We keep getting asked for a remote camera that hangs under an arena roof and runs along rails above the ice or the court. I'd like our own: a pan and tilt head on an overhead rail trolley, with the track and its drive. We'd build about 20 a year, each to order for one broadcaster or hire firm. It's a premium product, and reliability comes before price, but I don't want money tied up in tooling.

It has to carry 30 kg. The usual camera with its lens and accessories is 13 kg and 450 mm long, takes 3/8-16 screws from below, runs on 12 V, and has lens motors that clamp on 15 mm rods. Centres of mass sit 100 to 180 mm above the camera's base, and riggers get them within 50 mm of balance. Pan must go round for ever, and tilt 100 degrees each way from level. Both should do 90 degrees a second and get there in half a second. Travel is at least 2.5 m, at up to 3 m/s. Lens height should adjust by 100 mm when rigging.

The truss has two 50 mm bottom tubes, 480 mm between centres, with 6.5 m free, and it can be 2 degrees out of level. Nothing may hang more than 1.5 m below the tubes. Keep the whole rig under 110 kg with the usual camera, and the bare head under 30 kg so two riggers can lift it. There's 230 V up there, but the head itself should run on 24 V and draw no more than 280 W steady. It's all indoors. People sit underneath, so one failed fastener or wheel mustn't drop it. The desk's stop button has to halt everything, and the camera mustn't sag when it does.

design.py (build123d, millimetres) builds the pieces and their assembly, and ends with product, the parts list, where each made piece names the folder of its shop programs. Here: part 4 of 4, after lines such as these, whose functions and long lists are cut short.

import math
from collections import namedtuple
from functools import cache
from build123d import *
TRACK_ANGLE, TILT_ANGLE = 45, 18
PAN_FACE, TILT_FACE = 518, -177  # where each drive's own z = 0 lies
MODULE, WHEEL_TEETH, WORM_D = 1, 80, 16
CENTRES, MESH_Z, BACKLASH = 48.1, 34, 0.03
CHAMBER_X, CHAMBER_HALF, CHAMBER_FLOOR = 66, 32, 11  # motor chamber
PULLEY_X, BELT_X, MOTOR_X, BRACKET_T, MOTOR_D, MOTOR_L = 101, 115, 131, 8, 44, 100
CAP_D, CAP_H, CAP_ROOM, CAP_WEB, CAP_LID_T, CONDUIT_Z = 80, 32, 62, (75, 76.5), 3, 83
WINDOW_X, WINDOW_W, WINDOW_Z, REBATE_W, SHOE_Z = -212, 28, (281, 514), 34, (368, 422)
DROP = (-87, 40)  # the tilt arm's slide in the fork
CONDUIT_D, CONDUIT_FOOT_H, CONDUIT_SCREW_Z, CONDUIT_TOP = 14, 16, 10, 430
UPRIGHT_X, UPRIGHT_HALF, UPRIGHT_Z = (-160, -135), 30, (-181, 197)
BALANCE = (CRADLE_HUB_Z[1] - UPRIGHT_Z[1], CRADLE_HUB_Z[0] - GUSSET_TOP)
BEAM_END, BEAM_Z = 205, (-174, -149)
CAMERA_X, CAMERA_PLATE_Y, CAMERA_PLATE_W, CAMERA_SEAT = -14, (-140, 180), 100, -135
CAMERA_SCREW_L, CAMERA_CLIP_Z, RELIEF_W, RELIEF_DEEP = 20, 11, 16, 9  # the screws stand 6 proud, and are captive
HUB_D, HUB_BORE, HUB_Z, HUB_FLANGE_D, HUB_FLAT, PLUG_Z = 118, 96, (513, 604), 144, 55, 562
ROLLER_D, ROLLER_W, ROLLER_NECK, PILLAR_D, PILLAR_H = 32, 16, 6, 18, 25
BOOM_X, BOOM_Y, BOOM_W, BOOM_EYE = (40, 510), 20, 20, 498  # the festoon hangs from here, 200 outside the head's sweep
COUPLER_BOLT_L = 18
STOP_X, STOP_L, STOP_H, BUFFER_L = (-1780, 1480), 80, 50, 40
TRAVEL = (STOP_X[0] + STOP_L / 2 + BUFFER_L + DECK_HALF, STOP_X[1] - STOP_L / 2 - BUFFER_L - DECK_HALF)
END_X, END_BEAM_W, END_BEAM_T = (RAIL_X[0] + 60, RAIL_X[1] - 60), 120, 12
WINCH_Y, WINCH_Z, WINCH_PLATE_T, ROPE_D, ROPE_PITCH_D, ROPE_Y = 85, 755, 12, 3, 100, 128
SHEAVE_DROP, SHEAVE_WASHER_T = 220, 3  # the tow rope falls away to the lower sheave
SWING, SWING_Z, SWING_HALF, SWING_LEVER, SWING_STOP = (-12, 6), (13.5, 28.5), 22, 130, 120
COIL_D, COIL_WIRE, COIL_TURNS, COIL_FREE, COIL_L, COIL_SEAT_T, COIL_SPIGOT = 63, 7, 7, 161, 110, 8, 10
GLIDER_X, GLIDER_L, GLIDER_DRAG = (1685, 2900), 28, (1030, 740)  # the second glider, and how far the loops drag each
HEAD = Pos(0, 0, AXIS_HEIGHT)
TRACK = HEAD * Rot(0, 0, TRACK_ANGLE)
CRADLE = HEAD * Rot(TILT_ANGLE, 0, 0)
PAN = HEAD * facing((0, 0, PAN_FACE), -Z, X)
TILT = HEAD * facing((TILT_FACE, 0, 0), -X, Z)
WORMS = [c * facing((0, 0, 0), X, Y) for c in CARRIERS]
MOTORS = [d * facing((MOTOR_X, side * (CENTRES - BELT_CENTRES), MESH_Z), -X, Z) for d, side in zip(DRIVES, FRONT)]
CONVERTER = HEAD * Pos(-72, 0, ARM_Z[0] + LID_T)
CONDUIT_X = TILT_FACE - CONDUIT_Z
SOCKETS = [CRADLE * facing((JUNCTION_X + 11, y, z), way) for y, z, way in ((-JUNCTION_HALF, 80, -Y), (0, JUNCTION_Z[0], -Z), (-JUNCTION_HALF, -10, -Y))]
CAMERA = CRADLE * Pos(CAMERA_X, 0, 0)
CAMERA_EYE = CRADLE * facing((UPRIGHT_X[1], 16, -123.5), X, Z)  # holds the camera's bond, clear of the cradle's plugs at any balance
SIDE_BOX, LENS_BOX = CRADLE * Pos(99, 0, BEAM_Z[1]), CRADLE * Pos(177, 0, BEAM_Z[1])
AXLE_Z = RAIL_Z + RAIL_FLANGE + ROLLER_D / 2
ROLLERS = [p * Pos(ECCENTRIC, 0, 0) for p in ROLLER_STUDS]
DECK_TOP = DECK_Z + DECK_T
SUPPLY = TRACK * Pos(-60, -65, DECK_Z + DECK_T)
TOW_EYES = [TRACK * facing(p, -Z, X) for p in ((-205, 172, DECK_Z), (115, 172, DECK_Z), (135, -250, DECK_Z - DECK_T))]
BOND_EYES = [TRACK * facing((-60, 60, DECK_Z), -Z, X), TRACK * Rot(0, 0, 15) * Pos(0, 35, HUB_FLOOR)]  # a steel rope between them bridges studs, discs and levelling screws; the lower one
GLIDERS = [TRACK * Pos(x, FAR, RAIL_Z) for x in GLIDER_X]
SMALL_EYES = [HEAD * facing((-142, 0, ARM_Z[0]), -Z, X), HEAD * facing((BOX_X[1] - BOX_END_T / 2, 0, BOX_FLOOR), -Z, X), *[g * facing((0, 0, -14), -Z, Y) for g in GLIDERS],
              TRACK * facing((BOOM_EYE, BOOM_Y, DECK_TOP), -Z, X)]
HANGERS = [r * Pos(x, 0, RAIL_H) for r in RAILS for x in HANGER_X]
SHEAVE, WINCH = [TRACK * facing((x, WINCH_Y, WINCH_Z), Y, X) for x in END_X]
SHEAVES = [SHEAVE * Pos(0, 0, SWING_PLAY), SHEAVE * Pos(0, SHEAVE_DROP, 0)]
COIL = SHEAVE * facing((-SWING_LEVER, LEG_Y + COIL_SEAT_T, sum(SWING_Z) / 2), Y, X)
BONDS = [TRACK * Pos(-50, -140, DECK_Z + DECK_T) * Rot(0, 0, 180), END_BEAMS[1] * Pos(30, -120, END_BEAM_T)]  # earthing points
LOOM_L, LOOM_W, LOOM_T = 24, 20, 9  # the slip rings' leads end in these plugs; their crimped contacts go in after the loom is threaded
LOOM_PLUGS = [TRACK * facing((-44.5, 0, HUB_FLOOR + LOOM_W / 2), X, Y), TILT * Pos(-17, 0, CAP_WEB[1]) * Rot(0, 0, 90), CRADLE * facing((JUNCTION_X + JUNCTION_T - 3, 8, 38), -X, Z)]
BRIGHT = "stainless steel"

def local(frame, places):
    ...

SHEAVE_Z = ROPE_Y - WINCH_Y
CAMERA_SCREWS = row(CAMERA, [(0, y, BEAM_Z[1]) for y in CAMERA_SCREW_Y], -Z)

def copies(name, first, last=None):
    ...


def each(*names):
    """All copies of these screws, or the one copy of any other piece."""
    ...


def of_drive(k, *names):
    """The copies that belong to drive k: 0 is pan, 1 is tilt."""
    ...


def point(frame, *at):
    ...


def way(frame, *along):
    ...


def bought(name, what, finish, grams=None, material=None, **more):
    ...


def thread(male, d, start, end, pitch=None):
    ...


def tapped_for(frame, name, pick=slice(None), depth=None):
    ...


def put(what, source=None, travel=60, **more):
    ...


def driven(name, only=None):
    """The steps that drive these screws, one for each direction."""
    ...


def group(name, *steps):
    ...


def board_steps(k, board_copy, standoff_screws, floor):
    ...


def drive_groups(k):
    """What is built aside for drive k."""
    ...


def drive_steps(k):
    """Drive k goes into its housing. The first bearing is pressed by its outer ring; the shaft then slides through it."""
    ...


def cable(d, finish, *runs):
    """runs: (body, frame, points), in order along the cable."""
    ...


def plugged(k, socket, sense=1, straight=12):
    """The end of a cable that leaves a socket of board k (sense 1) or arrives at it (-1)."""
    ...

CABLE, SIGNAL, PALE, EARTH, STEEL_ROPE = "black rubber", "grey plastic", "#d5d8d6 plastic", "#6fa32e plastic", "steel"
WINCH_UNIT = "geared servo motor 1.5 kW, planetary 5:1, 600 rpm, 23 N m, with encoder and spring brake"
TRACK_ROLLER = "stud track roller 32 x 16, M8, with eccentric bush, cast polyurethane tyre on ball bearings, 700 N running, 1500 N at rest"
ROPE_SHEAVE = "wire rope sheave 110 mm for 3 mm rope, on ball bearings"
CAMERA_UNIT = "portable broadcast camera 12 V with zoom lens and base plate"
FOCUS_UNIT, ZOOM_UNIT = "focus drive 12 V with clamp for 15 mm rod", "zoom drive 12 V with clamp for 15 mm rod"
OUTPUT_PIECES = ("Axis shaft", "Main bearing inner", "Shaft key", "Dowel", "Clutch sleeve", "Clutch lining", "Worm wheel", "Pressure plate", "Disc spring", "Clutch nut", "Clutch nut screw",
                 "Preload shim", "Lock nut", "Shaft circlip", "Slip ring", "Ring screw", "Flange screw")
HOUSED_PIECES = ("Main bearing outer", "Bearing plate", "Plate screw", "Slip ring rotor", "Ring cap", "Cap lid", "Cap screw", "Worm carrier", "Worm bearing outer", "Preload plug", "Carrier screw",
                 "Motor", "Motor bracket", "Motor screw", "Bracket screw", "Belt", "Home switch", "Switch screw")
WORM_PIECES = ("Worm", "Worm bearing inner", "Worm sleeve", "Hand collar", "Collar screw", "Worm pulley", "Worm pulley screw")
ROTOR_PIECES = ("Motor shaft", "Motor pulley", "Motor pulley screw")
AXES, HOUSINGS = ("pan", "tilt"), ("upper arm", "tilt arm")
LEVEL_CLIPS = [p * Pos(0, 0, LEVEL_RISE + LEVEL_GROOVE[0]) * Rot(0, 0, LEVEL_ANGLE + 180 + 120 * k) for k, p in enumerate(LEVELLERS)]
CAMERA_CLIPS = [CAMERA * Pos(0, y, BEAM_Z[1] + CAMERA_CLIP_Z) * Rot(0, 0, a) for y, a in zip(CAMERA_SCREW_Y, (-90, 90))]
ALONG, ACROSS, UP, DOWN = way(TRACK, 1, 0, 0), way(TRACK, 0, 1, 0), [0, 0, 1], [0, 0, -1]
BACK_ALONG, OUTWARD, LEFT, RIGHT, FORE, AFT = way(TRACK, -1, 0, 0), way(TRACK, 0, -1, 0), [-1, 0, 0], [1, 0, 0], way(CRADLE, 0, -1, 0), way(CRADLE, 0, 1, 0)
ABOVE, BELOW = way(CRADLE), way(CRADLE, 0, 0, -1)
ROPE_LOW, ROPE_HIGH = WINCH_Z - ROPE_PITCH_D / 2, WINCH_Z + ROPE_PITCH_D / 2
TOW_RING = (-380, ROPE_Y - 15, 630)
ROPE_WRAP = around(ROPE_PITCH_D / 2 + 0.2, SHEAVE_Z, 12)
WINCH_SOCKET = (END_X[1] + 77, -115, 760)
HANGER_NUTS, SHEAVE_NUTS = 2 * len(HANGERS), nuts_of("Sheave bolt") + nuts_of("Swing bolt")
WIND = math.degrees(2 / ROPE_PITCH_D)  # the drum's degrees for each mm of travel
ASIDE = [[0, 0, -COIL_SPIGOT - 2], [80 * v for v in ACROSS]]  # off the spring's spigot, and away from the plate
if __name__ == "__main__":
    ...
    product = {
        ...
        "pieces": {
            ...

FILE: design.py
            **bought("Belt", "timing belt round-tooth 3 mm, 9 wide, endless, 159 long, 53 teeth", "black rubber", 3, "rubber", flexible=True),
            **bought("Cable bush", "nylon push-in cable bush for a 12 mm hole", "black plastic", 0.6, "PA6"),
            **bought("Conduit bush", "nylon push-in cable bush for an 11 mm hole", "black plastic", 0.5, "PA6"),
            **bought("Converter", "DC-DC converter 24 V to 12 V, 60 W", "black paint", 50, "aluminium 6061", threads=tapped_for(CONVERTER, "Converter screw")),
            **bought("Supply unit", "enclosed power supply 230 V to 24 V, 480 W, with fuse", "#59626f paint", 3200, "aluminium 6061", threads=tapped_for(SUPPLY, "Supply screw")),
            **bought("Winch motor", WINCH_UNIT, "black paint", 9400, "aluminium 6061", threads=tapped_for(WINCH, "Winch screw")),
            **bought("Winch shaft", WINCH_UNIT, "steel", 540, "steel C45", threads=tapped_for(WINCH, "Drum screw")),
            **bought("Sheave hub", ROPE_SHEAVE, "steel", 105, "steel C45"),
            **bought("Sheave", ROPE_SHEAVE, "aluminium", 380, "aluminium 6061"),
            **bought("Roller stud", TRACK_ROLLER, "steel", 28, "steel C45", threads=[thread(True, 8, (0, 0, -14), (0, 0, 0))]),
            **bought("Roller", TRACK_ROLLER, "black plastic", 26, "polyurethane 55 Shore D on steel"),
            **bought("Buffer", "cellular polyurethane buffer 40 x 40 M8, one stud 20 mm, 25 J", "black rubber", 45, "polyurethane foam rubber", threads=[thread(True, 8, (0, 0, -20), (0, 0, 0))]),
            **bought("End switch", "side-looking laser distance sensor 24 V, range 2 m, with a normally closed limit output", "#8a929c plastic", 40, "PBT-GF30"),
            **bought("Truss coupler", "half coupler for 50 mm truss tube, 300 kg, with its M12 bolt", "black paint", 360, "aluminium 6061", threads=[thread(True, 12, (0, 0, -COUPLER_BOLT_L), (0, 0, 0))]),
            **bought("Main socket", "circular panel socket, square flange, 24 ways, 13 A, keyed", "black paint", 45, "aluminium 6061", threads=[thread(True, 28, (0, 0, 8), (0, 0, 20), 1.5)]),
            **bought("Main plug", "circular cable plug, 24 ways, 13 A, keyed, with boot", "black plastic", 140, "aluminium 6061", threads=[thread(False, 28, (0, 0, 8), (0, 0, 20), 1.5)]),
            **bought("Cradle socket", "circular panel socket, 12 ways, 5 A, keyed", BRIGHT, 12, "brass", threads=[thread(True, 12, (0, 0, -9), (0, 0, 0), 1), thread(True, 14, (0, 0, 4), (0, 0, 10), 1)]),
            **bought("Cradle plug", "circular cable plug, 12 ways, 5 A, keyed", "black plastic", 15, "brass", threads=[thread(False, 14, (0, 0, 4), (0, 0, 10), 1)]),
            **bought("Camera screw", "captive camera screw 3/8-16 with hand knob and clip groove", BRIGHT, 55, "stainless steel 304", threads=[thread(True, 9.525, (0, 0, -CAMERA_SCREW_L), (0, 0, -CAMERA_CLIP_Z - 1), 1.5875)]),
            **bought("Camera", CAMERA_UNIT, "#aeb8b0 paint", 5500, "aluminium A380", prop=True),
            **bought("Camera base", CAMERA_UNIT, "black paint", 1500, "aluminium A380", threads=[thread(False, 9.525, point(p, 0, 0, BEAM_Z[1] - CAMERA_SEAT), point(p, 0, 0, -CAMERA_SCREW_L - 2), 1.5875) for p in local(CAMERA, CAMERA_SCREWS)]),
            **bought("Camera handle", CAMERA_UNIT, "black plastic", 150, "ABS", prop=True),
            **bought("Microphone ring", CAMERA_UNIT, "#4a4d50 paint", 40, "aluminium A380", prop=True),
            **bought("Zoom lens", CAMERA_UNIT, "#17191e paint", 1700, "aluminium 6061", prop=True),
            **bought("Lens glass", CAMERA_UNIT, "#14264a plastic", 100, "glass", prop=True),
            **bought("Camera adaptor", "camera video and control adaptor 12 V", "#aab4b6 paint", 2000, "aluminium 6061", threads=tapped_for(SIDE_BOX, "Accessory screw", slice(2))),
            **bought("Lens amplifier", "lens servo amplifier 12 V", "black paint", 300, "aluminium 6061", threads=tapped_for(LENS_BOX, "Accessory screw", slice(2, 4))),
            **bought("Focus drive", FOCUS_UNIT, "#20232b paint", 650, "aluminium 6061"),
            **bought("Focus dial", FOCUS_UNIT, PALE, 12, "acetal (POM)"),
            **bought("Zoom drive", ZOOM_UNIT, "#474d5a paint", 400, "aluminium 6061"),
            **bought("Zoom pinion", ZOOM_UNIT, PALE, 7, "acetal (POM)"),
        },
        "bodies": {
            "track": copies("Rail", 1, 2),
            "trolley": each("Trolley plate", "Bogie bar", "Roller bar", "Supply unit", "Top disc", "Lower disc", "Pan hub", "Main socket", "Main plug", "Port blank", "Hub screw", "Port screw", "Bogie screw",
                            "Roller bar screw", "Post screw", "Pillar screw", "Supply screw", "Bonding tag", "Hub rim screw", "Push rod", "Push rod screw", "Catch screw", "Cable boom", "Boom screw", "Loom connector")
            + ["Bonding screw-1", "Small eye-5"] + of_drive(0, *OUTPUT_PIECES)
            + [c for name, count in (("Near post", 2), ("Far post", 2), ("Guide pillar", 4), ("Roller stud", len(ROLLERS)), ("Tow eye", 3), ("Mount stud", 3), ("Stud nut", 6), ("Levelling screw", 3), ("Lock wheel", 3),
                                    ("Rail catch", 2), ("Bond eye", 2), ("Cone seat", 6), ("Spherical washer", 6), ("Jam nut", 3), ("Levelling clip", 3)) for c in copies(name, 1, count)],
            "upper arm": each("Pan housing", "Pan lid", "Hatch", "Pan cover", "Arm label", "End box", "Box base", "Box end", "Elbow", "Front fork plate", "Back fork plate", "Fork label", "Outer tie", "Inner tie", "Servo board",
                              "Receiver board", "Converter", "Cable bush", "Standoff screw", "Box standoff screw", "Converter screw", "Pan lid screw", "Hatch screw", "Cover screw", "Earth screw", "Box base screw", "Box screw", "Sink screw", "Spigot screw",
                              "Gusset screw", "Seam screw", "Tie screw", "Outer tie screw", "Crossbar screw", "Foot screw", "Clamp bolt") + of_drive(0, *HOUSED_PIECES)
            + [c for name in ("Heat sink", "Crossbar", "Small eye") for c in copies(name, 1, 2)] + copies("Rest bar", 1, 2) + copies("Cover washer", 1, 3) + [c for name in ("Standoff", "Board screw") for c in copies(name, 1, 4) + copies(name, 9, 12)],
            "tilt arm": each("Tilt arm", "Tilt lid", "Motor lid", "Neck lid", "End plug", "Worm hood", "Conduit foot", "Conduit", "Conduit bush", "Conduit screw", "Neck standoff screw", "Shoe bolt", "Shoe screw", "Tilt lid screw", "Hood screw", "End plug screw")
            + of_drive(1, *HOUSED_PIECES, "Servo board", "Loom connector") + copies("Shoe", 1, 2) + copies("Standoff", 5, 8) + copies("Board screw", 5, 8),
            "cradle": each("Cradle hub", "Clamp plate", "Junction box", "Balance screw", "Junction screw") + of_drive(1, *OUTPUT_PIECES) + copies("Cradle socket", 1, 3) + copies("Cradle plug", 1, 3) + ["Loom connector-3"],
            "platform": each("Upright", "Upright cap", "Cradle label", "Platform beam", "Beam end", "Camera plate", "Lens support", "Rod bridge", "Lead bracket", "Camera eye", "Camera", "Camera base", "Camera handle", "Microphone ring",
                             "Zoom lens", "Lens glass", "Camera adaptor", "Lens amplifier", "Focus drive", "Focus dial", "Zoom drive", "Zoom pinion", "Upright cap screw", "Corner screw", "Platform screw", "Beam end screw",
                             "Rod screw", "Support screw", "Accessory screw", "Lead bracket screw", "Tongue screw", "Heel plate", "Heel screw")
            + [c for name in ("Corner plate", "Lens rod", "Camera screw", "Camera clip") for c in copies(name, 1, 2)],
            **{f"{axis} worm": of_drive(k, *WORM_PIECES) for k, axis in enumerate(AXES)},
            **{f"{axis} rotor": of_drive(k, *ROTOR_PIECES) for k, axis in enumerate(AXES)},
            "drum": each("Winch shaft", "Drum key", "Drum", "Drum washer", "Drum screw"),
            "swing arm": each("Swing arm", "Swing bush", "Swing bolt", "Spring seat", "Spring seat screw") + ["Sheave hub-2", "Sheave washer-2", "Sheave nut-2"],
            **{f"sheave {k}": copies("Sheave", k) for k in (1, 2)},
            **{f"glider {k}": copies("Festoon glider", k) + copies("Small eye", k + 2) for k in (1, 2)},
            **{f"roller {k + 1}": copies("Roller", k + 1) for k in range(len(ROLLERS))},
        },
        "joins": [
            *[[f"Dowel-{k}", f"Axis shaft-{k}", "press"] for k in (1, 2)],
            ["Arm label-1", "Pan cover-1", "glue"], ["Fork label-1", "Front fork plate-1", "glue"], ["Cradle label-1", "Upright-1", "glue"],
            ["Conduit foot-1", "Ring cap-2", "glue"], ["Conduit bush-1", "Conduit-1", "press"], ["Cable bush-1", "Ring cap-1", "press"],
            ["Focus drive-1", "Lens rod-2", "clamp"], ["Zoom drive-1", "Lens rod-1", "clamp"], ["Focus dial-1", "Focus drive-1", "press"], ["Zoom pinion-1", "Zoom drive-1", "press"],
            # Bearing rings are drawn at their nominal sizes; the worms' journals are k5
            ["Main bearing outer-1", "Pan housing-1", "press"], ["Main bearing outer-3", "Tilt arm-1", "press"],
            *[[f"Worm bearing inner-{2 * k - j}", f"Worm-{k}", "press"] for k in (1, 2) for j in (0, 1)],
            ["Swing bush-1", "Swing arm-1", "press"],
            ["Loom connector-1", "Pan hub-1", "glue"], ["Loom connector-2", "Ring cap-2", "glue"], ["Loom connector-3", "Junction box-1", "glue"],
        ],
        "joints": [
            {"name": "travel", "type": "slide", "on": "track", "moves": "trolley", "at": point(TRACK, 0, 0, AXLE_Z), "axis": ALONG, "range": list(TRAVEL)},
            {"name": "pan", "type": "hinge", "on": "trolley", "moves": "upper arm", "at": point(PAN, 0, 0, MESH_Z), "axis": UP},
            {"name": "drop", "type": "slide", "on": "upper arm", "moves": "tilt arm", "at": point(HEAD, WINDOW_X, 0, SHOE_Z[0]), "axis": UP, "range": list(DROP), "holds_by": ["Shoe-1", "Front fork plate-1"]},
            {"name": "tilt", "type": "hinge", "on": "tilt arm", "moves": "cradle", "at": point(TILT, 0, 0, MESH_Z), "axis": RIGHT, "range": [-120 - TILT_ANGLE, 120 - TILT_ANGLE]},
            {"name": "balance", "type": "slide", "on": "cradle", "moves": "platform", "at": point(CRADLE, sum(UPRIGHT_X) / 2, 0, 0), "axis": ABOVE, "range": list(BALANCE), "holds_by": ["Clamp plate-1", "Upright-1"]},
            *[{"name": f"{axis} worm", "type": "hinge", "on": HOUSINGS[k], "moves": f"{axis} worm", "at": point(WORMS[k], 0, 0, 0), "axis": way(WORMS[k])} for k, axis in enumerate(AXES)],
            *[{"name": f"{axis} rotor", "type": "hinge", "on": HOUSINGS[k], "moves": f"{axis} rotor", "at": point(MOTORS[k], 0, 0, 0), "axis": way(WORMS[k])} for k, axis in enumerate(AXES)],
            {"name": "drum", "type": "hinge", "on": "track", "moves": "drum", "at": point(WINCH, 0, 0, 0), "axis": ACROSS},
            {"name": "swing", "type": "hinge", "on": "track", "moves": "swing arm", "at": point(SHEAVE, 0, 0, sum(SWING_Z) / 2), "axis": ACROSS, "range": list(SWING), "holds_by": "load"},
            *[{"name": f"sheave {k + 1}", "type": "hinge", "on": ("track", "swing arm")[k], "moves": f"sheave {k + 1}", "at": point(p, 0, 0, SHEAVE_Z), "axis": ACROSS} for k, p in enumerate(SHEAVES)],
            # The gliders slide freely: each waits until its loop is drawn out, and the push rod brings the first one back to where it stands
            *[{"name": f"glider {k + 1}", "type": "slide", "on": "track", "moves": f"glider {k + 1}", "at": point(p, 0, 0, 0), "axis": ALONG, "range": [-GLIDER_DRAG[k], 0], "holds_by": "load"} for k, p in enumerate(GLIDERS)],
            *[{"name": f"roller {k + 1}", "type": "hinge", "on": "trolley", "moves": f"roller {k + 1}", "at": point(p, 0, 0, ROLLER_NECK + ROLLER_W / 2), "axis": way(p)} for k, p in enumerate(ROLLERS)],
        ],
        "stops": [
            *[{"joint": "travel", "at": t, "between": ["Roller bar-1", f"Buffer-{k + 1}"]} for k, t in enumerate(TRAVEL)],
            *[{"joint": "drop", "at": t, "between": ["Shoe-1", "Front fork plate-1"]} for t in DROP],
            {"joint": "balance", "at": BALANCE[0], "between": ["Upright cap-1", "Cradle hub-1"]},
            {"joint": "balance", "at": BALANCE[1], "between": ["Corner plate-1", "Clamp plate-1"]},
            *[{"joint": "swing", "at": a, "between": ["Swing arm-1", f"Swing stop screw-{k + 1}"]} for k, a in enumerate(SWING)],
        ],
        "couples": [
            *[{"follows": f"{axis} worm", "drive": axis, "ratio": WHEEL_TEETH, "between": of_drive(k, "Worm", "Worm wheel")} for k, axis in enumerate(AXES)],
            *[{"follows": f"{axis} rotor", "drive": f"{axis} worm", "between": of_drive(k, "Motor pulley", "Worm pulley"), "belt": f"Belt-{k + 1}"} for k, axis in enumerate(AXES)],
            {"follows": "drum", "drive": "travel", "ratio": -WIND, "cable": True},
        ],
        "springs": [{"copy": "Rope spring-1", "from": ["swing arm", point(COIL, 0, 0, 0)], "to": ["track", point(COIL, 0, 0, COIL_L)]}],
        # Pan and tilt: 0.25 N m x 2.5 x 80 x 0.45 = 22 N m, and 3000 rpm / 200 = 90 degrees a second.
        # The worms run in synthetic PAG gear grease: friction 0.07 gives that 0.45, and 0.1 at rest locks their lead angle, whose tangent is 0.063.
        # Travel: 23 N m on a 50 mm radius = 450 N, and 573 rpm = 3 m/s. The controller keeps to 2 m/s2, and motor and brake to 450 N.
        # Wheels and retainers grip both rails without play; the worst carries 580 N in a move, and 890 N in an emergency stop.
        "drives": [
            {"joint": "travel", "by": ["Winch motor-1", "Winch shaft-1"], "rated": 450, "peak": 1200, "speed": 3000, "brake": True},
            *[{"joint": axis, "by": of_drive(k, "Motor", "Motor shaft"), "rated": 22, "peak": 40, "speed": 90} for k, axis in enumerate(AXES)],
        ],
        "tools": [{"on": "Camera plate-1", "at": point(CAMERA, 0, 0, 0), "payload_kg": 30}],
        "carries": [{"on": ["Camera plate-1"], "newtons": 300}],
        # Supply rails:
        #   230 V 3 A, black festoon cable -> supply unit on the trolley, which has the fuse
        #   24 V 20 A, supply unit -> main plug -> pan slip ring (four 10 A ways) -> receiver board -> converter
        #   24 V 16 A, the receiver board's stop relay -> both bridges (4.5 A each, and both together 208 W less losses on average; a shunt holds each to 8 A for 2 s, which is 40 N m and under the clutch's slip)
        #   24 V 0.5 A, receiver board, ahead of the relay -> bus cables -> both servo boards' controllers and home switches, which so keep their count in a stop
        #   12 V 5 A in all, converter -> conduit -> tilt slip ring (two 10 A ways) -> junction box -> camera and adaptor,
        #   and converter -> its cable to the receiver board -> a second contact of the stop relay, and back -> conduit -> tilt slip ring (the other two) -> junction box -> lens amplifier and drives
        #   5 V 0.1 A, a switching regulator on each board, which loses 0.2 W -> its chips and the motor's encoder
        #   230 V 8 A, winch controller in its own cabinet -> the winch's socket: motor, encoder and 24 V brake
        # Pan and tilt motors, with their encoders and home switches: each to its own servo board. A motor's lead ends in a JST NV plug, a 24 V lead in a JST VH, so they can't be swapped.
        # Data, video and the stop loop: blue festoon cable -> main plug -> pan slip ring -> receiver board.
        # Video and lens control go on from there through the conduit and the tilt slip ring.
        # The desk's stop button opens both wires of a floating 24 V loop: the relay drops, and the winch's brake sets.
        # Each end switch measures the last 1.9 m before its buffer, and the winch is braked if the trolley comes too fast for the way that is left:
        # 450 N stop 79 kg, the rotor's share included, from 3 m/s in 790 mm, and 50 ms of delay add 150. The buffer takes 0.8 m/s.
        # Trolley and track are earthed from supply unit and winch, each on a screw of its own in a bare thread.
        "cables": [
            # tow rope: from the trolley's bridle round the sheaves and back to the drum, and from the drum to the trolley
            cable(ROPE_D, STEEL_ROPE, ("trolley", TRACK, [TOW_RING]), ("swing arm", TRACK, [(END_X[0] + 30, ROPE_Y, ROPE_LOW - SHEAVE_DROP + 1)]), ("swing arm", SHEAVES[1], ROPE_WRAP[3:7]), ("track", SHEAVES[0], ROPE_WRAP[6:10]),
                  ("track", TRACK, [(END_X[0] + 60, ROPE_Y, ROPE_HIGH), (END_X[1] - 60, ROPE_Y - 10, ROPE_HIGH)]), ("drum", TRACK, [(END_X[1], ROPE_Y - 10, ROPE_HIGH)])),
            cable(ROPE_D, STEEL_ROPE, ("trolley", TOW_EYES[1], [(22, 0, 22)]), ("drum", TRACK, [(END_X[1], ROPE_Y + 10, ROPE_LOW)])),
            *[cable(ROPE_D, STEEL_ROPE, ("trolley", eye, [(-21, 0, 28)]), ("trolley", TRACK, [TOW_RING])) for eye in TOW_EYES[:2]],
            cable(14, STEEL_ROPE, ("trolley", TRACK * Pos(TOW_RING), [(30, 0, 3), (-30, 0, -3)])),  # the swivel and rigging screw between rope and bridle
            cable(4, STEEL_ROPE, ("trolley", BOND_EYES[0], [(0, 0, 28)]), ("trolley", TRACK, [(-40, 40, 685), (-21, 23, 664), (-12, 25, 615)]), ("trolley", BOND_EYES[1], [(0, 0, 28)])),  # safety bond
            # festoon: 5.5 m of cable for a reach of 4.7 m; the last loop and a half
            cable(12, "#27457c plastic", ("trolley", TRACK, [(0, -200, PLUG_Z), (12, -236, PLUG_Z), (87, -222, 574), (222, -150, 595), (366, -60, 618), (BOOM_EYE, BOOM_Y, 635), (610, 44, 551), (740, 67, 361), (873, 92, 183)]),
                  ("glider 1", TRACK, [(1010, 117, 90), (1179, 148, 129), (1366, 182, 322), (1521, 210, 577), (1685, 240, 712), (1798, 240, 716), (2032, 240, 626)]),
                  ("glider 2", TRACK, [(2264, 240, 460), (2480, 240, 340), (2680, 240, 360), (2830, 240, 600), (2900, 240, 712), (2945, 240, 600)]),
                  ("track", TRACK, [(2985, 250, 50), (3050, 260, -100), (3110, 275, 50), (3130, 285, 500), (3130, 285, 815)])),
            cable(8, CABLE, ("trolley", TRACK, [(-100, -122, 830), (-110, -150, 826), (-175, -165, 780), (-235, -200, 700), (-290, -275, 635), (-240, -320, 620), (-130, -320, 645), (0, -305, 692), (100, -282, 684), (165, -245, 680),
                                                (330, -110, 700), (BOOM_EYE, 10, 716), (550, 33, 660), (560, 34, 472), (734, 66, 301), (906, 98, 126)]),
                  ("glider 1", TRACK, [(1077, 129, 48), (1290, 168, 128), (1500, 206, 374), (1612, 227, 626), (1691, 240, 694), (1790, 240, 620), (1995, 240, 448)]),
                  ("glider 2", TRACK, [(2254, 240, 340), (2480, 240, 290), (2700, 240, 330), (2845, 240, 590), (2900, 240, 696), (2935, 240, 590)]),
                  ("track", TRACK, [(2970, 262, 30), (3050, 275, -130), (3125, 290, 30), (3140, 300, 500), (3140, 300, 815)])),
            cable(34, "#d9cf55 plastic", ("trolley", TRACK, [(948, 105, 133), (1022, 119, 93)])),  # the mains lead's in-line coupler, taped to the blue cable
            # ties that take the loops' pull
            *[cable(3, PALE, (f"glider {k + 1}", eye, [(0, 0, 14), (0, 0, 70)])) for k, eye in enumerate(SMALL_EYES[2:4])],
            cable(2, STEEL_ROPE, ("trolley", SMALL_EYES[4], [(0, 0, 14), (0, 0, DECK_TOP - 635)])),
            cable(3, CABLE, ("trolley", TOW_EYES[2], [(0, 0, 24)]), ("trolley", TRACK, [(140, -262, 680)])),
            # earth leads
            cable(2.4, EARTH, ("trolley", BONDS[0], [(8, 0, 2), (26, 0, 3)]), ("trolley", TRACK, [(-90, -138, 765), (-92, -132, 800), (-92, -122, 822)])),
            cable(2.4, EARTH, ("track", BONDS[1], [(8, 0, 2), (34, 0, 3), (56, 3, -20)]), ("track", TRACK, [WINCH_SOCKET])),
            cable(8, CABLE, ("trolley", TRACK, [(42, -65, 800), (110, -56, 792), (170, -16, 765), (230, 4, 757), (420, 4, 757), (462, 2, 738), (476, 0, 690), (470, 0, 640)])),  # 24 V, along the boom and into the main plug's loom
            *[cable(5, CABLE, ("track", TRACK, [(x, -272, 764), (x, -272, 780), (x + 12, -271, 808), *[(along, -268, 822) for along in range(x + 50, END_X[1] - 140, 320)],
                                                *[(END_X[1] + dx, y, z) for dx, y, z in ((-80, -268, 850), (-40, -240, 862), (60, -160, 862), (100, -125, 810))], WINCH_SOCKET])) for x in STOP_X],
            # through the pan axis
            cable(4, CABLE, ("trolley", TRACK, [(0, -41, PLUG_Z), (0, -30, PLUG_Z), (-14, -20, 556), (-26, -28, 546), (-37, -22, 542), (-40, -LOOM_L / 2, 542)])),
            cable(4, CABLE, ("trolley", TRACK, [(-40, LOOM_L / 2, 542), (-36, 19, 543), (-24, 18, 550), (-8, 7, 550), (0, 0, 532), (0, 0, PAN_FACE - 14)])),
            cable(6, CABLE, ("upper arm", PAN, [(2, 0, 78.5), (20, 0, CONDUIT_Z), (44, 0, CONDUIT_Z)]), plugged(2, "supply", -1, 4)),
            cable(3, SIGNAL, ("upper arm", PAN, [(2, 2, 78.5), (20, 2, CONDUIT_Z), (46, 2, CONDUIT_Z), (62, 14, 77)]), plugged(2, "desk", -1)),
            cable(5, CABLE, plugged(2, "pan"), ("upper arm", HEAD, [(126, 18, 449), (146, 13, 445)]), plugged(0, "supply", -1)),
            cable(3, SIGNAL, plugged(2, "pan bus"), ("upper arm", HEAD, [(126, -19, 445), (146, -13, 441)]), plugged(0, "bus", -1)),
            cable(5, CABLE, plugged(0, "motor"), ("upper arm", HEAD, [(201, 12, 448), (201, 2, 462)])),
            cable(3, SIGNAL, plugged(0, "sensors"), ("upper arm", HEAD, [(215, -13, 450), (220, -4, 464)])),
            cable(3, SIGNAL, ("upper arm", HEAD, [(CHAMBER_X, 0, 494), (80, 3, 490), (91, 6, 470), (106, 0, 454), (144, -2, 452), (192, -16, 446)]), plugged(0, "sensors", -1)),
            # flat cables pass under the slip ring's cap: to the converter, and to the tilt board with slack for the drop
            cable(3, CABLE, plugged(2, "converter"), ("upper arm", HEAD, [(62, 17, 441), (49, 12, 429), (36, 10, 417), (0, 10, 417), (-40, 10, 417), (-59, 10, 420)])),
            cable(3, CABLE, plugged(2, "tilt"), ("upper arm", HEAD, [(76, 12, 448), (52, 8, 437), (46, 5, 424), (34, 5, 417), (0, 5, 417), (-38, 5, 417), (-52, 8, 430), (-97, 12, 446), (-150, 10, 455), (-178, 8, 475), (-200, 6, 500), (-224, 2, 480)]),
                  ("tilt arm", TILT, [(425, -3, 51), (385, -6, 48), (345, -10, 44)]), plugged(1, "supply", -1)),
            cable(3, SIGNAL, plugged(2, "tilt bus"), ("upper arm", HEAD, [(78, -14, 448), (52, -10, 437), (46, -8, 424), (34, -7, 417), (0, -6, 417), (-38, -6, 417), (-52, 2, 430), (-97, 16, 448), (-150, 14, 457), (-178, 12, 477), (-200, 10, 502), (-224, 6, 482)]),
                  ("tilt arm", TILT, [(425, 4, 51), (385, 6, 48), (345, 9, 44)]), plugged(1, "bus", -1)),
            # video and lens control join the 12 V lead, and go through the conduit to the tilt slip ring, with slack for the drop
            cable(2.5, SIGNAL, ("upper arm", PAN, [(2, -2, 78.5), (20, -2, CONDUIT_Z), (44, -2, CONDUIT_Z)]),
                  ("upper arm", HEAD, [(51, -4, 429), (46, -11, 421), (34, -12, 419), (0, -12, 419), (-30, -12, 419), (-42, -12, 420), (-52, -10, 430), (-88, -4, 446)])),
            cable(8, CABLE, ("upper arm", HEAD, [(-78, 0, 427), (-88, -4, 446), (-120, -10, 460), (-172, -14, 482), (-198, -26, 510), (-226, -16, 504), (-250, -3, 488)]),
                  ("tilt arm", HEAD, [(CONDUIT_X, 0, 460), (CONDUIT_X, 0, CONDUIT_TOP), (CONDUIT_X, 0, 60), (CONDUIT_X, 0, 26)])),
            # in the tilt ring's cap that loom fans into single leads, which bend round to their plug
            cable(2, CABLE, ("tilt arm", TILT, [(26, 0, CONDUIT_Z), (14, 7, CONDUIT_Z), (2, 20, 82), (-10, 23, 81), (-16, 19, 81), (-17, LOOM_L / 2, 81)])),
            cable(2, CABLE, ("tilt arm", TILT, [(-17, -LOOM_L / 2, 81), (-16, -19, 81), (-9, -23, 84), (-2, -17, 88), (0, -7, 89), (0, -1, 85), (0, 0, CAP_WEB[1] + 1)])),
            cable(5, CABLE, plugged(1, "motor"), ("tilt arm", TILT, [(257, -16, 44), (244, -9, 41), (MOTOR_X + MOTOR_L, -6, 38)])),
            cable(3, SIGNAL, plugged(1, "sensors"), ("tilt arm", TILT, [(252, 16, 42), (242, 9, 40), (MOTOR_X + MOTOR_L, 6, 38)])),
            cable(3, SIGNAL, ("tilt arm", TILT, [(CHAMBER_X, 0, 24), (80, 6, 26), (100, 26, 40), (120, 29, 50), (175, 28.5, 50), (226, 28, 50), (252, 24, 45)]), plugged(1, "sensors", -1)),
            # through the tilt axis to the junction box's sockets, and on to the camera
            cable(5, CABLE, ("cradle", CRADLE, [(TILT_FACE - 14, 0, 0), (-150, 0, 0), (-122, 2, 1), (-108, 7, 10)]), ("cradle", LOOM_PLUGS[2], [(-LOOM_L / 2, 0, LOOM_T / 2)])),
            *[cable(3, CABLE, ("cradle", LOOM_PLUGS[2], [(LOOM_L / 2, 0, LOOM_T / 2)]), ("cradle", CRADLE, run), ("cradle", socket, [(0, 0, -16), (0, 0, -9)]))
              for socket, run in zip(SOCKETS, ([(-106, 6, 66)], *[[(-106, 7, 60), (-110, -2, 68), (-113, -9, 56), (-113, y, 14)] for y in (-6, -3)]))],
            cable(5, CABLE, ("cradle", SOCKETS[0], [(0, 0, 32), (0, 0, 42)]), ("cradle", CRADLE, [(-110, -84, 100), (-98, -76, 126)]), ("platform", CRADLE, [(-72, -48, 130), (-43, -36, 124)])),
            cable(6, PALE, ("cradle", SOCKETS[1], [(0, 0, 32), (0, 0, 44)]), ("platform", CRADLE, [(-110, -30, -100), (-108, -72, -122), (-102, -100, -173), (-60, -130, -222), (43, -140, -244), (140, -110, -228), (172, -66, -190), (177, -44, -150), (177, -30, -132)])),
            cable(5, PALE, ("cradle", SOCKETS[2], [(0, 0, 32), (0, 0, 40)]), ("platform", CRADLE, [(-126, -88, -16), (-150, -86, -32), (-162, -80, -62), (-150, -78, -104), (-122, -62, -136), (-96, -56, -100), (-92, -58, -62), (-92, -70, -50)])),
            cable(4, PALE, ("platform", CRADLE, [(-96, -70, -60), (-120, -60, -124), (-169, -80, -164), (-225, -86, -178), (-185, -64, -194), (-74, -60, -210), (30, -60, -212), (88, -46, -228), (104, -38, -228), (109, -36, -218)])),
            cable(10, CABLE, ("platform", CRADLE, [(109, -36, -218), (107, -39, -194)])),  # that lead's spare plug, tied to its bracket
            cable(11, CABLE, ("platform", CRADLE, [(10, -28, 118), (60, -18, 118), (120, 0, 100), (180, 10, 66), (186, 46, 50), (150, 74, 56), (112, 50, 62), (99, 0, 44)])),
            cable(9, CABLE, ("platform", CRADLE, [(6, 170, 108), (50, 130, 104), (96, 90, 80), (134, 50, 40), (140, 20, -40), (160, -8, -100)])),
            cable(4, CABLE, ("platform", CRADLE, [(112, -180, -110), (140, -150, -112), (166, -70, -122), (168, -30, -126)])),
            # the camera's bond: from the upright's eye round the camera's handle, where a screw link closes the loop
            cable(6, STEEL_ROPE, ("platform", CAMERA_EYE, [(0, 0, 21.7)]), ("platform", CRADLE, [(-107, 26, -117), (-97, 28, -106), (-84, 32, -85), (-80, 38, -40), (-80, 50, 40), (-76, 57, 105), (-60, 60, 132), (-40, 60, 145),
                                                                                                (-10, 61, 147), (1.5, 62, 140), (3, 63, 130), (-4, 64, 120), (-20, 64, 119), (-45, 64, 119), (-66, 62, 119)])),
        ],
        "order": [
            *drive_groups(0), *drive_groups(1),
            group("lens", put("Platform beam-1"), put("Camera plate-1", ABOVE), *driven("Platform screw"), put("Lens support-1", ABOVE), *driven("Support screw"), put("Beam end-1", RIGHT), *driven("Beam end screw"),
                  put("Lead bracket-1", FORE), *driven("Lead bracket screw"), put(copies("Lens rod", 1, 2), FORE, 80), *driven("Rod screw", copies("Rod screw", 1, 2)),
                  put(copies("Camera screw", 1, 2), BELOW, 30), *[put(f"Camera clip-{k + 1}", path=[way(p, -13, 0, 0), way(p, 0, 0, 15)]) for k, p in enumerate(CAMERA_CLIPS)]),
            group("junction", put("Junction box-1"), put(["Cradle socket-1", "Cradle socket-3"], FORE, 15), put("Cradle socket-2", BELOW, 15), put("Loom connector-3", LEFT, 25)),
            group("platform", put("Upright-1"), put("Cradle label-1", FORE), put("Upright cap-1", ABOVE), *driven("Upright cap screw"), *driven("Tongue screw"), put("Heel plate-1", LEFT), *driven("Heel screw"), put("Camera eye-1", RIGHT, 15),
                  put("@lens", RIGHT), put("Corner plate-1", FORE), put("Corner plate-2", AFT), *driven("Corner screw")),
            group("tilt drive", put("Tilt arm-1"), *drive_steps(1), *board_steps(1, "Servo board-2", driven("Neck standoff screw"), 60), put("End plug-1", DOWN), *driven("End plug screw"), put(each("Tilt lid", "Motor lid", "Neck lid"), LEFT), *driven("Tilt lid screw"),
                  put("Worm hood-1", [0, -1, 0]), *driven("Hood screw"), put("Conduit foot-1", UP), put("Conduit-1", UP, 20), *driven("Conduit screw"), put("Conduit bush-1", UP, 15)),
            group("pan lid", put("Pan lid-1"), *board_steps(2, "Receiver board-1", driven("Standoff screw"), 20), put("Converter-1", UP), *driven("Converter screw"), put("Hatch-1", DOWN), *driven("Hatch screw")),
            group("pan amplifier", put("Servo board-1"), put(copies("Standoff", 1, 4), DOWN), *driven("Board screw", copies("Board screw", 1, 4))),
            group("end box", put("End box-1"), put("@pan amplifier", RIGHT, 100), *driven("Box standoff screw")),
            group("hub", put("Pan hub-1"), put("Main socket-1", OUTWARD), put("Port blank-1", BACK_ALONG), *driven("Port screw"), *driven("Hub rim screw"), put("Bond eye-2", UP, 80), put("Loom connector-1", UP, 80),
                  put("Lower disc-1", UP), *driven("Hub screw")),
            group("leveller", put("Top disc-1"), *[put(copies(name, first, first + 2), side, 10) for first, side in ((1, UP), (4, DOWN)) for name in ("Cone seat", "Spherical washer")], put(copies("Levelling screw", 1, 3), UP, 70),
                  put(copies("Lock wheel", 1, 3), DOWN, 50), put(copies("Jam nut", 1, 3), DOWN, 30), put(copies("Mount stud", 1, 3), UP, 40), put(copies("Stud nut", 4, 6), DOWN, 25)),
            group("head", put("Pan housing-1"), *drive_steps(0), put("Cable bush-1", path=[[12, 0, 0], [0, 0, -40]]), put("Box base-1", RIGHT, 100), *driven("Box base screw"), put("@end box", RIGHT, 105), put("Box end-1", RIGHT), *driven("Box screw"), put("Heat sink-1", RIGHT),
                  *driven("Sink screw", copies("Sink screw", 1, 8)), put("Elbow-1", LEFT), *driven("Spigot screw"), put(copies("Small eye", 1, 2), DOWN, 15), put("@pan lid", DOWN), *driven("Pan lid screw"),
                  put("Pan cover-1", [0, -1, 0]), put(copies("Cover washer", 1, 3), [0, -1, 0]), *driven("Cover screw"), *driven("Earth screw"), put("Arm label-1", [0, -1, 0]),
                  put("Front fork plate-1", [0, -1, 0]), put("Back fork plate-1", [0, 1, 0]), *driven("Gusset screw"), *driven("Seam screw"), put("Inner tie-1", DOWN, 160), put("Outer tie-1", LEFT), *driven("Tie screw"), *driven("Outer tie screw"),
                  put(copies("Crossbar", 1, 2), LEFT), *driven("Crossbar screw"), put(copies("Rest bar", 1, 2), LEFT), *driven("Foot screw"), put("Heat sink-2", LEFT), *driven("Sink screw", copies("Sink screw", 9, 16)),
                  put("@tilt drive", DOWN, 220), put("Fork label-1", [0, -1, 0]), put("Shoe-1", [0, -1, 0]), put("Shoe-2", [0, 1, 0]), *driven("Shoe screw"), *driven("Shoe bolt"), *driven("Clamp bolt"),
                  put("Cradle hub-1", RIGHT), *driven("Flange screw", of_drive(1, "Flange screw")), put("@platform", RIGHT), put("Clamp plate-1", RIGHT, 30), *driven("Balance screw"), put("@junction", RIGHT, 25), *driven("Junction screw"),
                  put("@hub", UP), *driven("Flange screw", of_drive(0, "Flange screw")), put("@leveller", UP), *[put(f"Levelling clip-{k + 1}", way(p, -1, 0, 0), 25) for k, p in enumerate(LEVEL_CLIPS)]),
            group("trolley", put("Bogie bar-1"), put("Roller bar-1", UP), *driven("Roller bar screw"), put(copies("Roller stud", 9, 11) + copies("Roller", 9, 11), OUTWARD, 20), put("Trolley plate-1", UP), *driven("Bogie screw"),
                  put(copies("Near post", 1, 2) + copies("Far post", 1, 2), UP), *driven("Post screw"), put([c for name in ("Roller stud", "Roller") for c in copies(name, 1, 4) + copies(name, 12, 13)], ACROSS, 16),
                  put(copies("Guide pillar", 1, 4), UP), *driven("Pillar screw"), put(copies("Roller stud", 5, 8) + copies("Roller", 5, 8), UP, 20), put(copies("Tow eye", 1, 3) + ["Bond eye-1"], DOWN, 20),
                  put(copies("Rail catch", 1, 2), UP), *driven("Catch screw"), put("Push rod-1", ALONG), *driven("Push rod screw"), put("Cable boom-1", UP), *driven("Boom screw"), put("Small eye-5", DOWN, 15),
                  put("Bonding tag-1", UP), *driven("Bonding screw", ["Bonding screw-1"])),
            group("winch", put("Winch plate-1"), put(["Winch motor-1", "Winch shaft-1"], OUTWARD, 70), *driven("Winch screw"), put("Drum key-1", ALONG, 20), put("Drum-1", ACROSS), put("Drum washer-1", ACROSS), *driven("Drum screw")),
            group("swing", put("Swing arm-1"), put("Swing bush-1", OUTWARD, 20), put("Spring seat-1", DOWN, 20), *driven("Spring seat screw"), put(["Sheave hub-2", "Sheave-2"], ACROSS), *driven("Swing bolt"),
                  put("Sheave washer-2", OUTWARD, 25), put("Sheave nut-2", OUTWARD, 25)),
            group("jack", put("Spring lug-1"), *driven("Tension screw"), put("Tension nut-1", UP, 35), put("Spring seat-2", UP, 25)),
            # The jack goes in with its nut run down; the nut sets the spring once the rope is on
            group("return", put("Sheave plate-1"), *driven("Swing stop screw"), put("Pivot sleeve-1", ACROSS), put("@swing", ACROSS), put(["Sheave hub-1", "Sheave-1"], ACROSS), *driven("Sheave bolt"),
                  put("Sheave washer-1", OUTWARD, 25), put("Sheave nut-1", OUTWARD, 25), put("Rope spring-1", path=ASIDE), put("@jack", path=ASIDE), *driven("Lug screw")),
            put(copies("Truss coupler", 1, len(HANGERS))), put(copies("Hanger", 1, len(HANGERS)), DOWN, 20), put(copies("Rail", 1, 2), DOWN), *driven("Hanger bolt"), put(copies("Rail nut", 1, HANGER_NUTS), DOWN, 10),
            put("Fish plate-1", OUTWARD), *driven("Fish plate screw"), put("@trolley", BACK_ALONG, 2800), put("Festoon glider-1", ALONG, 1500), put("Festoon glider-2", ALONG, 300), put(copies("Small eye", 3, 4), DOWN, 15),
            put(copies("End stop", 1, 2), DOWN), *driven("Stop bolt"), put(copies("Rail nut", HANGER_NUTS + 9, HANGER_NUTS + 12), UP, 10), put("Buffer-1", ALONG, 25), put("Buffer-2", BACK_ALONG, 25), put(copies("End switch", 1, 2), OUTWARD), *driven("End switch screw"),
            put(copies("End beam", 1, 2), UP), *driven("Beam bolt"), *[put(copies("Rail nut", HANGER_NUTS + first, HANGER_NUTS + 8)[::2], path=[[0, 0, -10], [40 * v for v in side]]) for first, side in ((1, OUTWARD), (2, ACROSS))],
            put("@winch", DOWN, 150), put("@return", DOWN, 150), *driven("Winch plate screw"), put("Drum keeper-1", DOWN), *driven("Keeper screw"), put("Bonding tag-2", UP), *driven("Bonding screw", ["Bonding screw-2"]),
            put("@head", DOWN, 40), put(copies("Stud nut", 1, 3), UP, 20), put("Supply unit-1", UP, 100), put(each("Supply screw"), path=[[0, 0, -45], [350 * v for v in OUTWARD]]), put("Main plug-1", OUTWARD, 20),
            put(each("Zoom drive", "Zoom pinion"), FORE, 110), put(each("Focus drive", "Focus dial"), FORE, 100), put("Rod bridge-1", FORE, 25), *driven("Rod screw", copies("Rod screw", 3, 4)),
            put(each("Camera", "Camera base", "Camera handle", "Microphone ring", "Zoom lens", "Lens glass"), ABOVE, 40),
            put(["Camera adaptor-1", "Lens amplifier-1"], ABOVE), *driven("Accessory screw"), put(["Cradle plug-1", "Cradle plug-3"], FORE, 15), put("Cradle plug-2", BELOW, 15),
        ],
        "show": [
            {"move": {"travel": -450, "pan": -45, "tilt": 12}, "seconds": 1.5},
            {"move": {"travel": 150, "pan": 70, "tilt": 70}, "seconds": 2},
            {"move": {"travel": 600, "pan": 180, "tilt": -55}, "seconds": 2},
            {"move": {"travel": 0, "pan": 0, "tilt": 0}, "seconds": 2.5},
        ],
        "stands": False,
        "mounted": copies("Truss coupler", 1, len(HANGERS)),
        "spec": {"grams": 95000, "volts": 24, "watts": 280},
    }
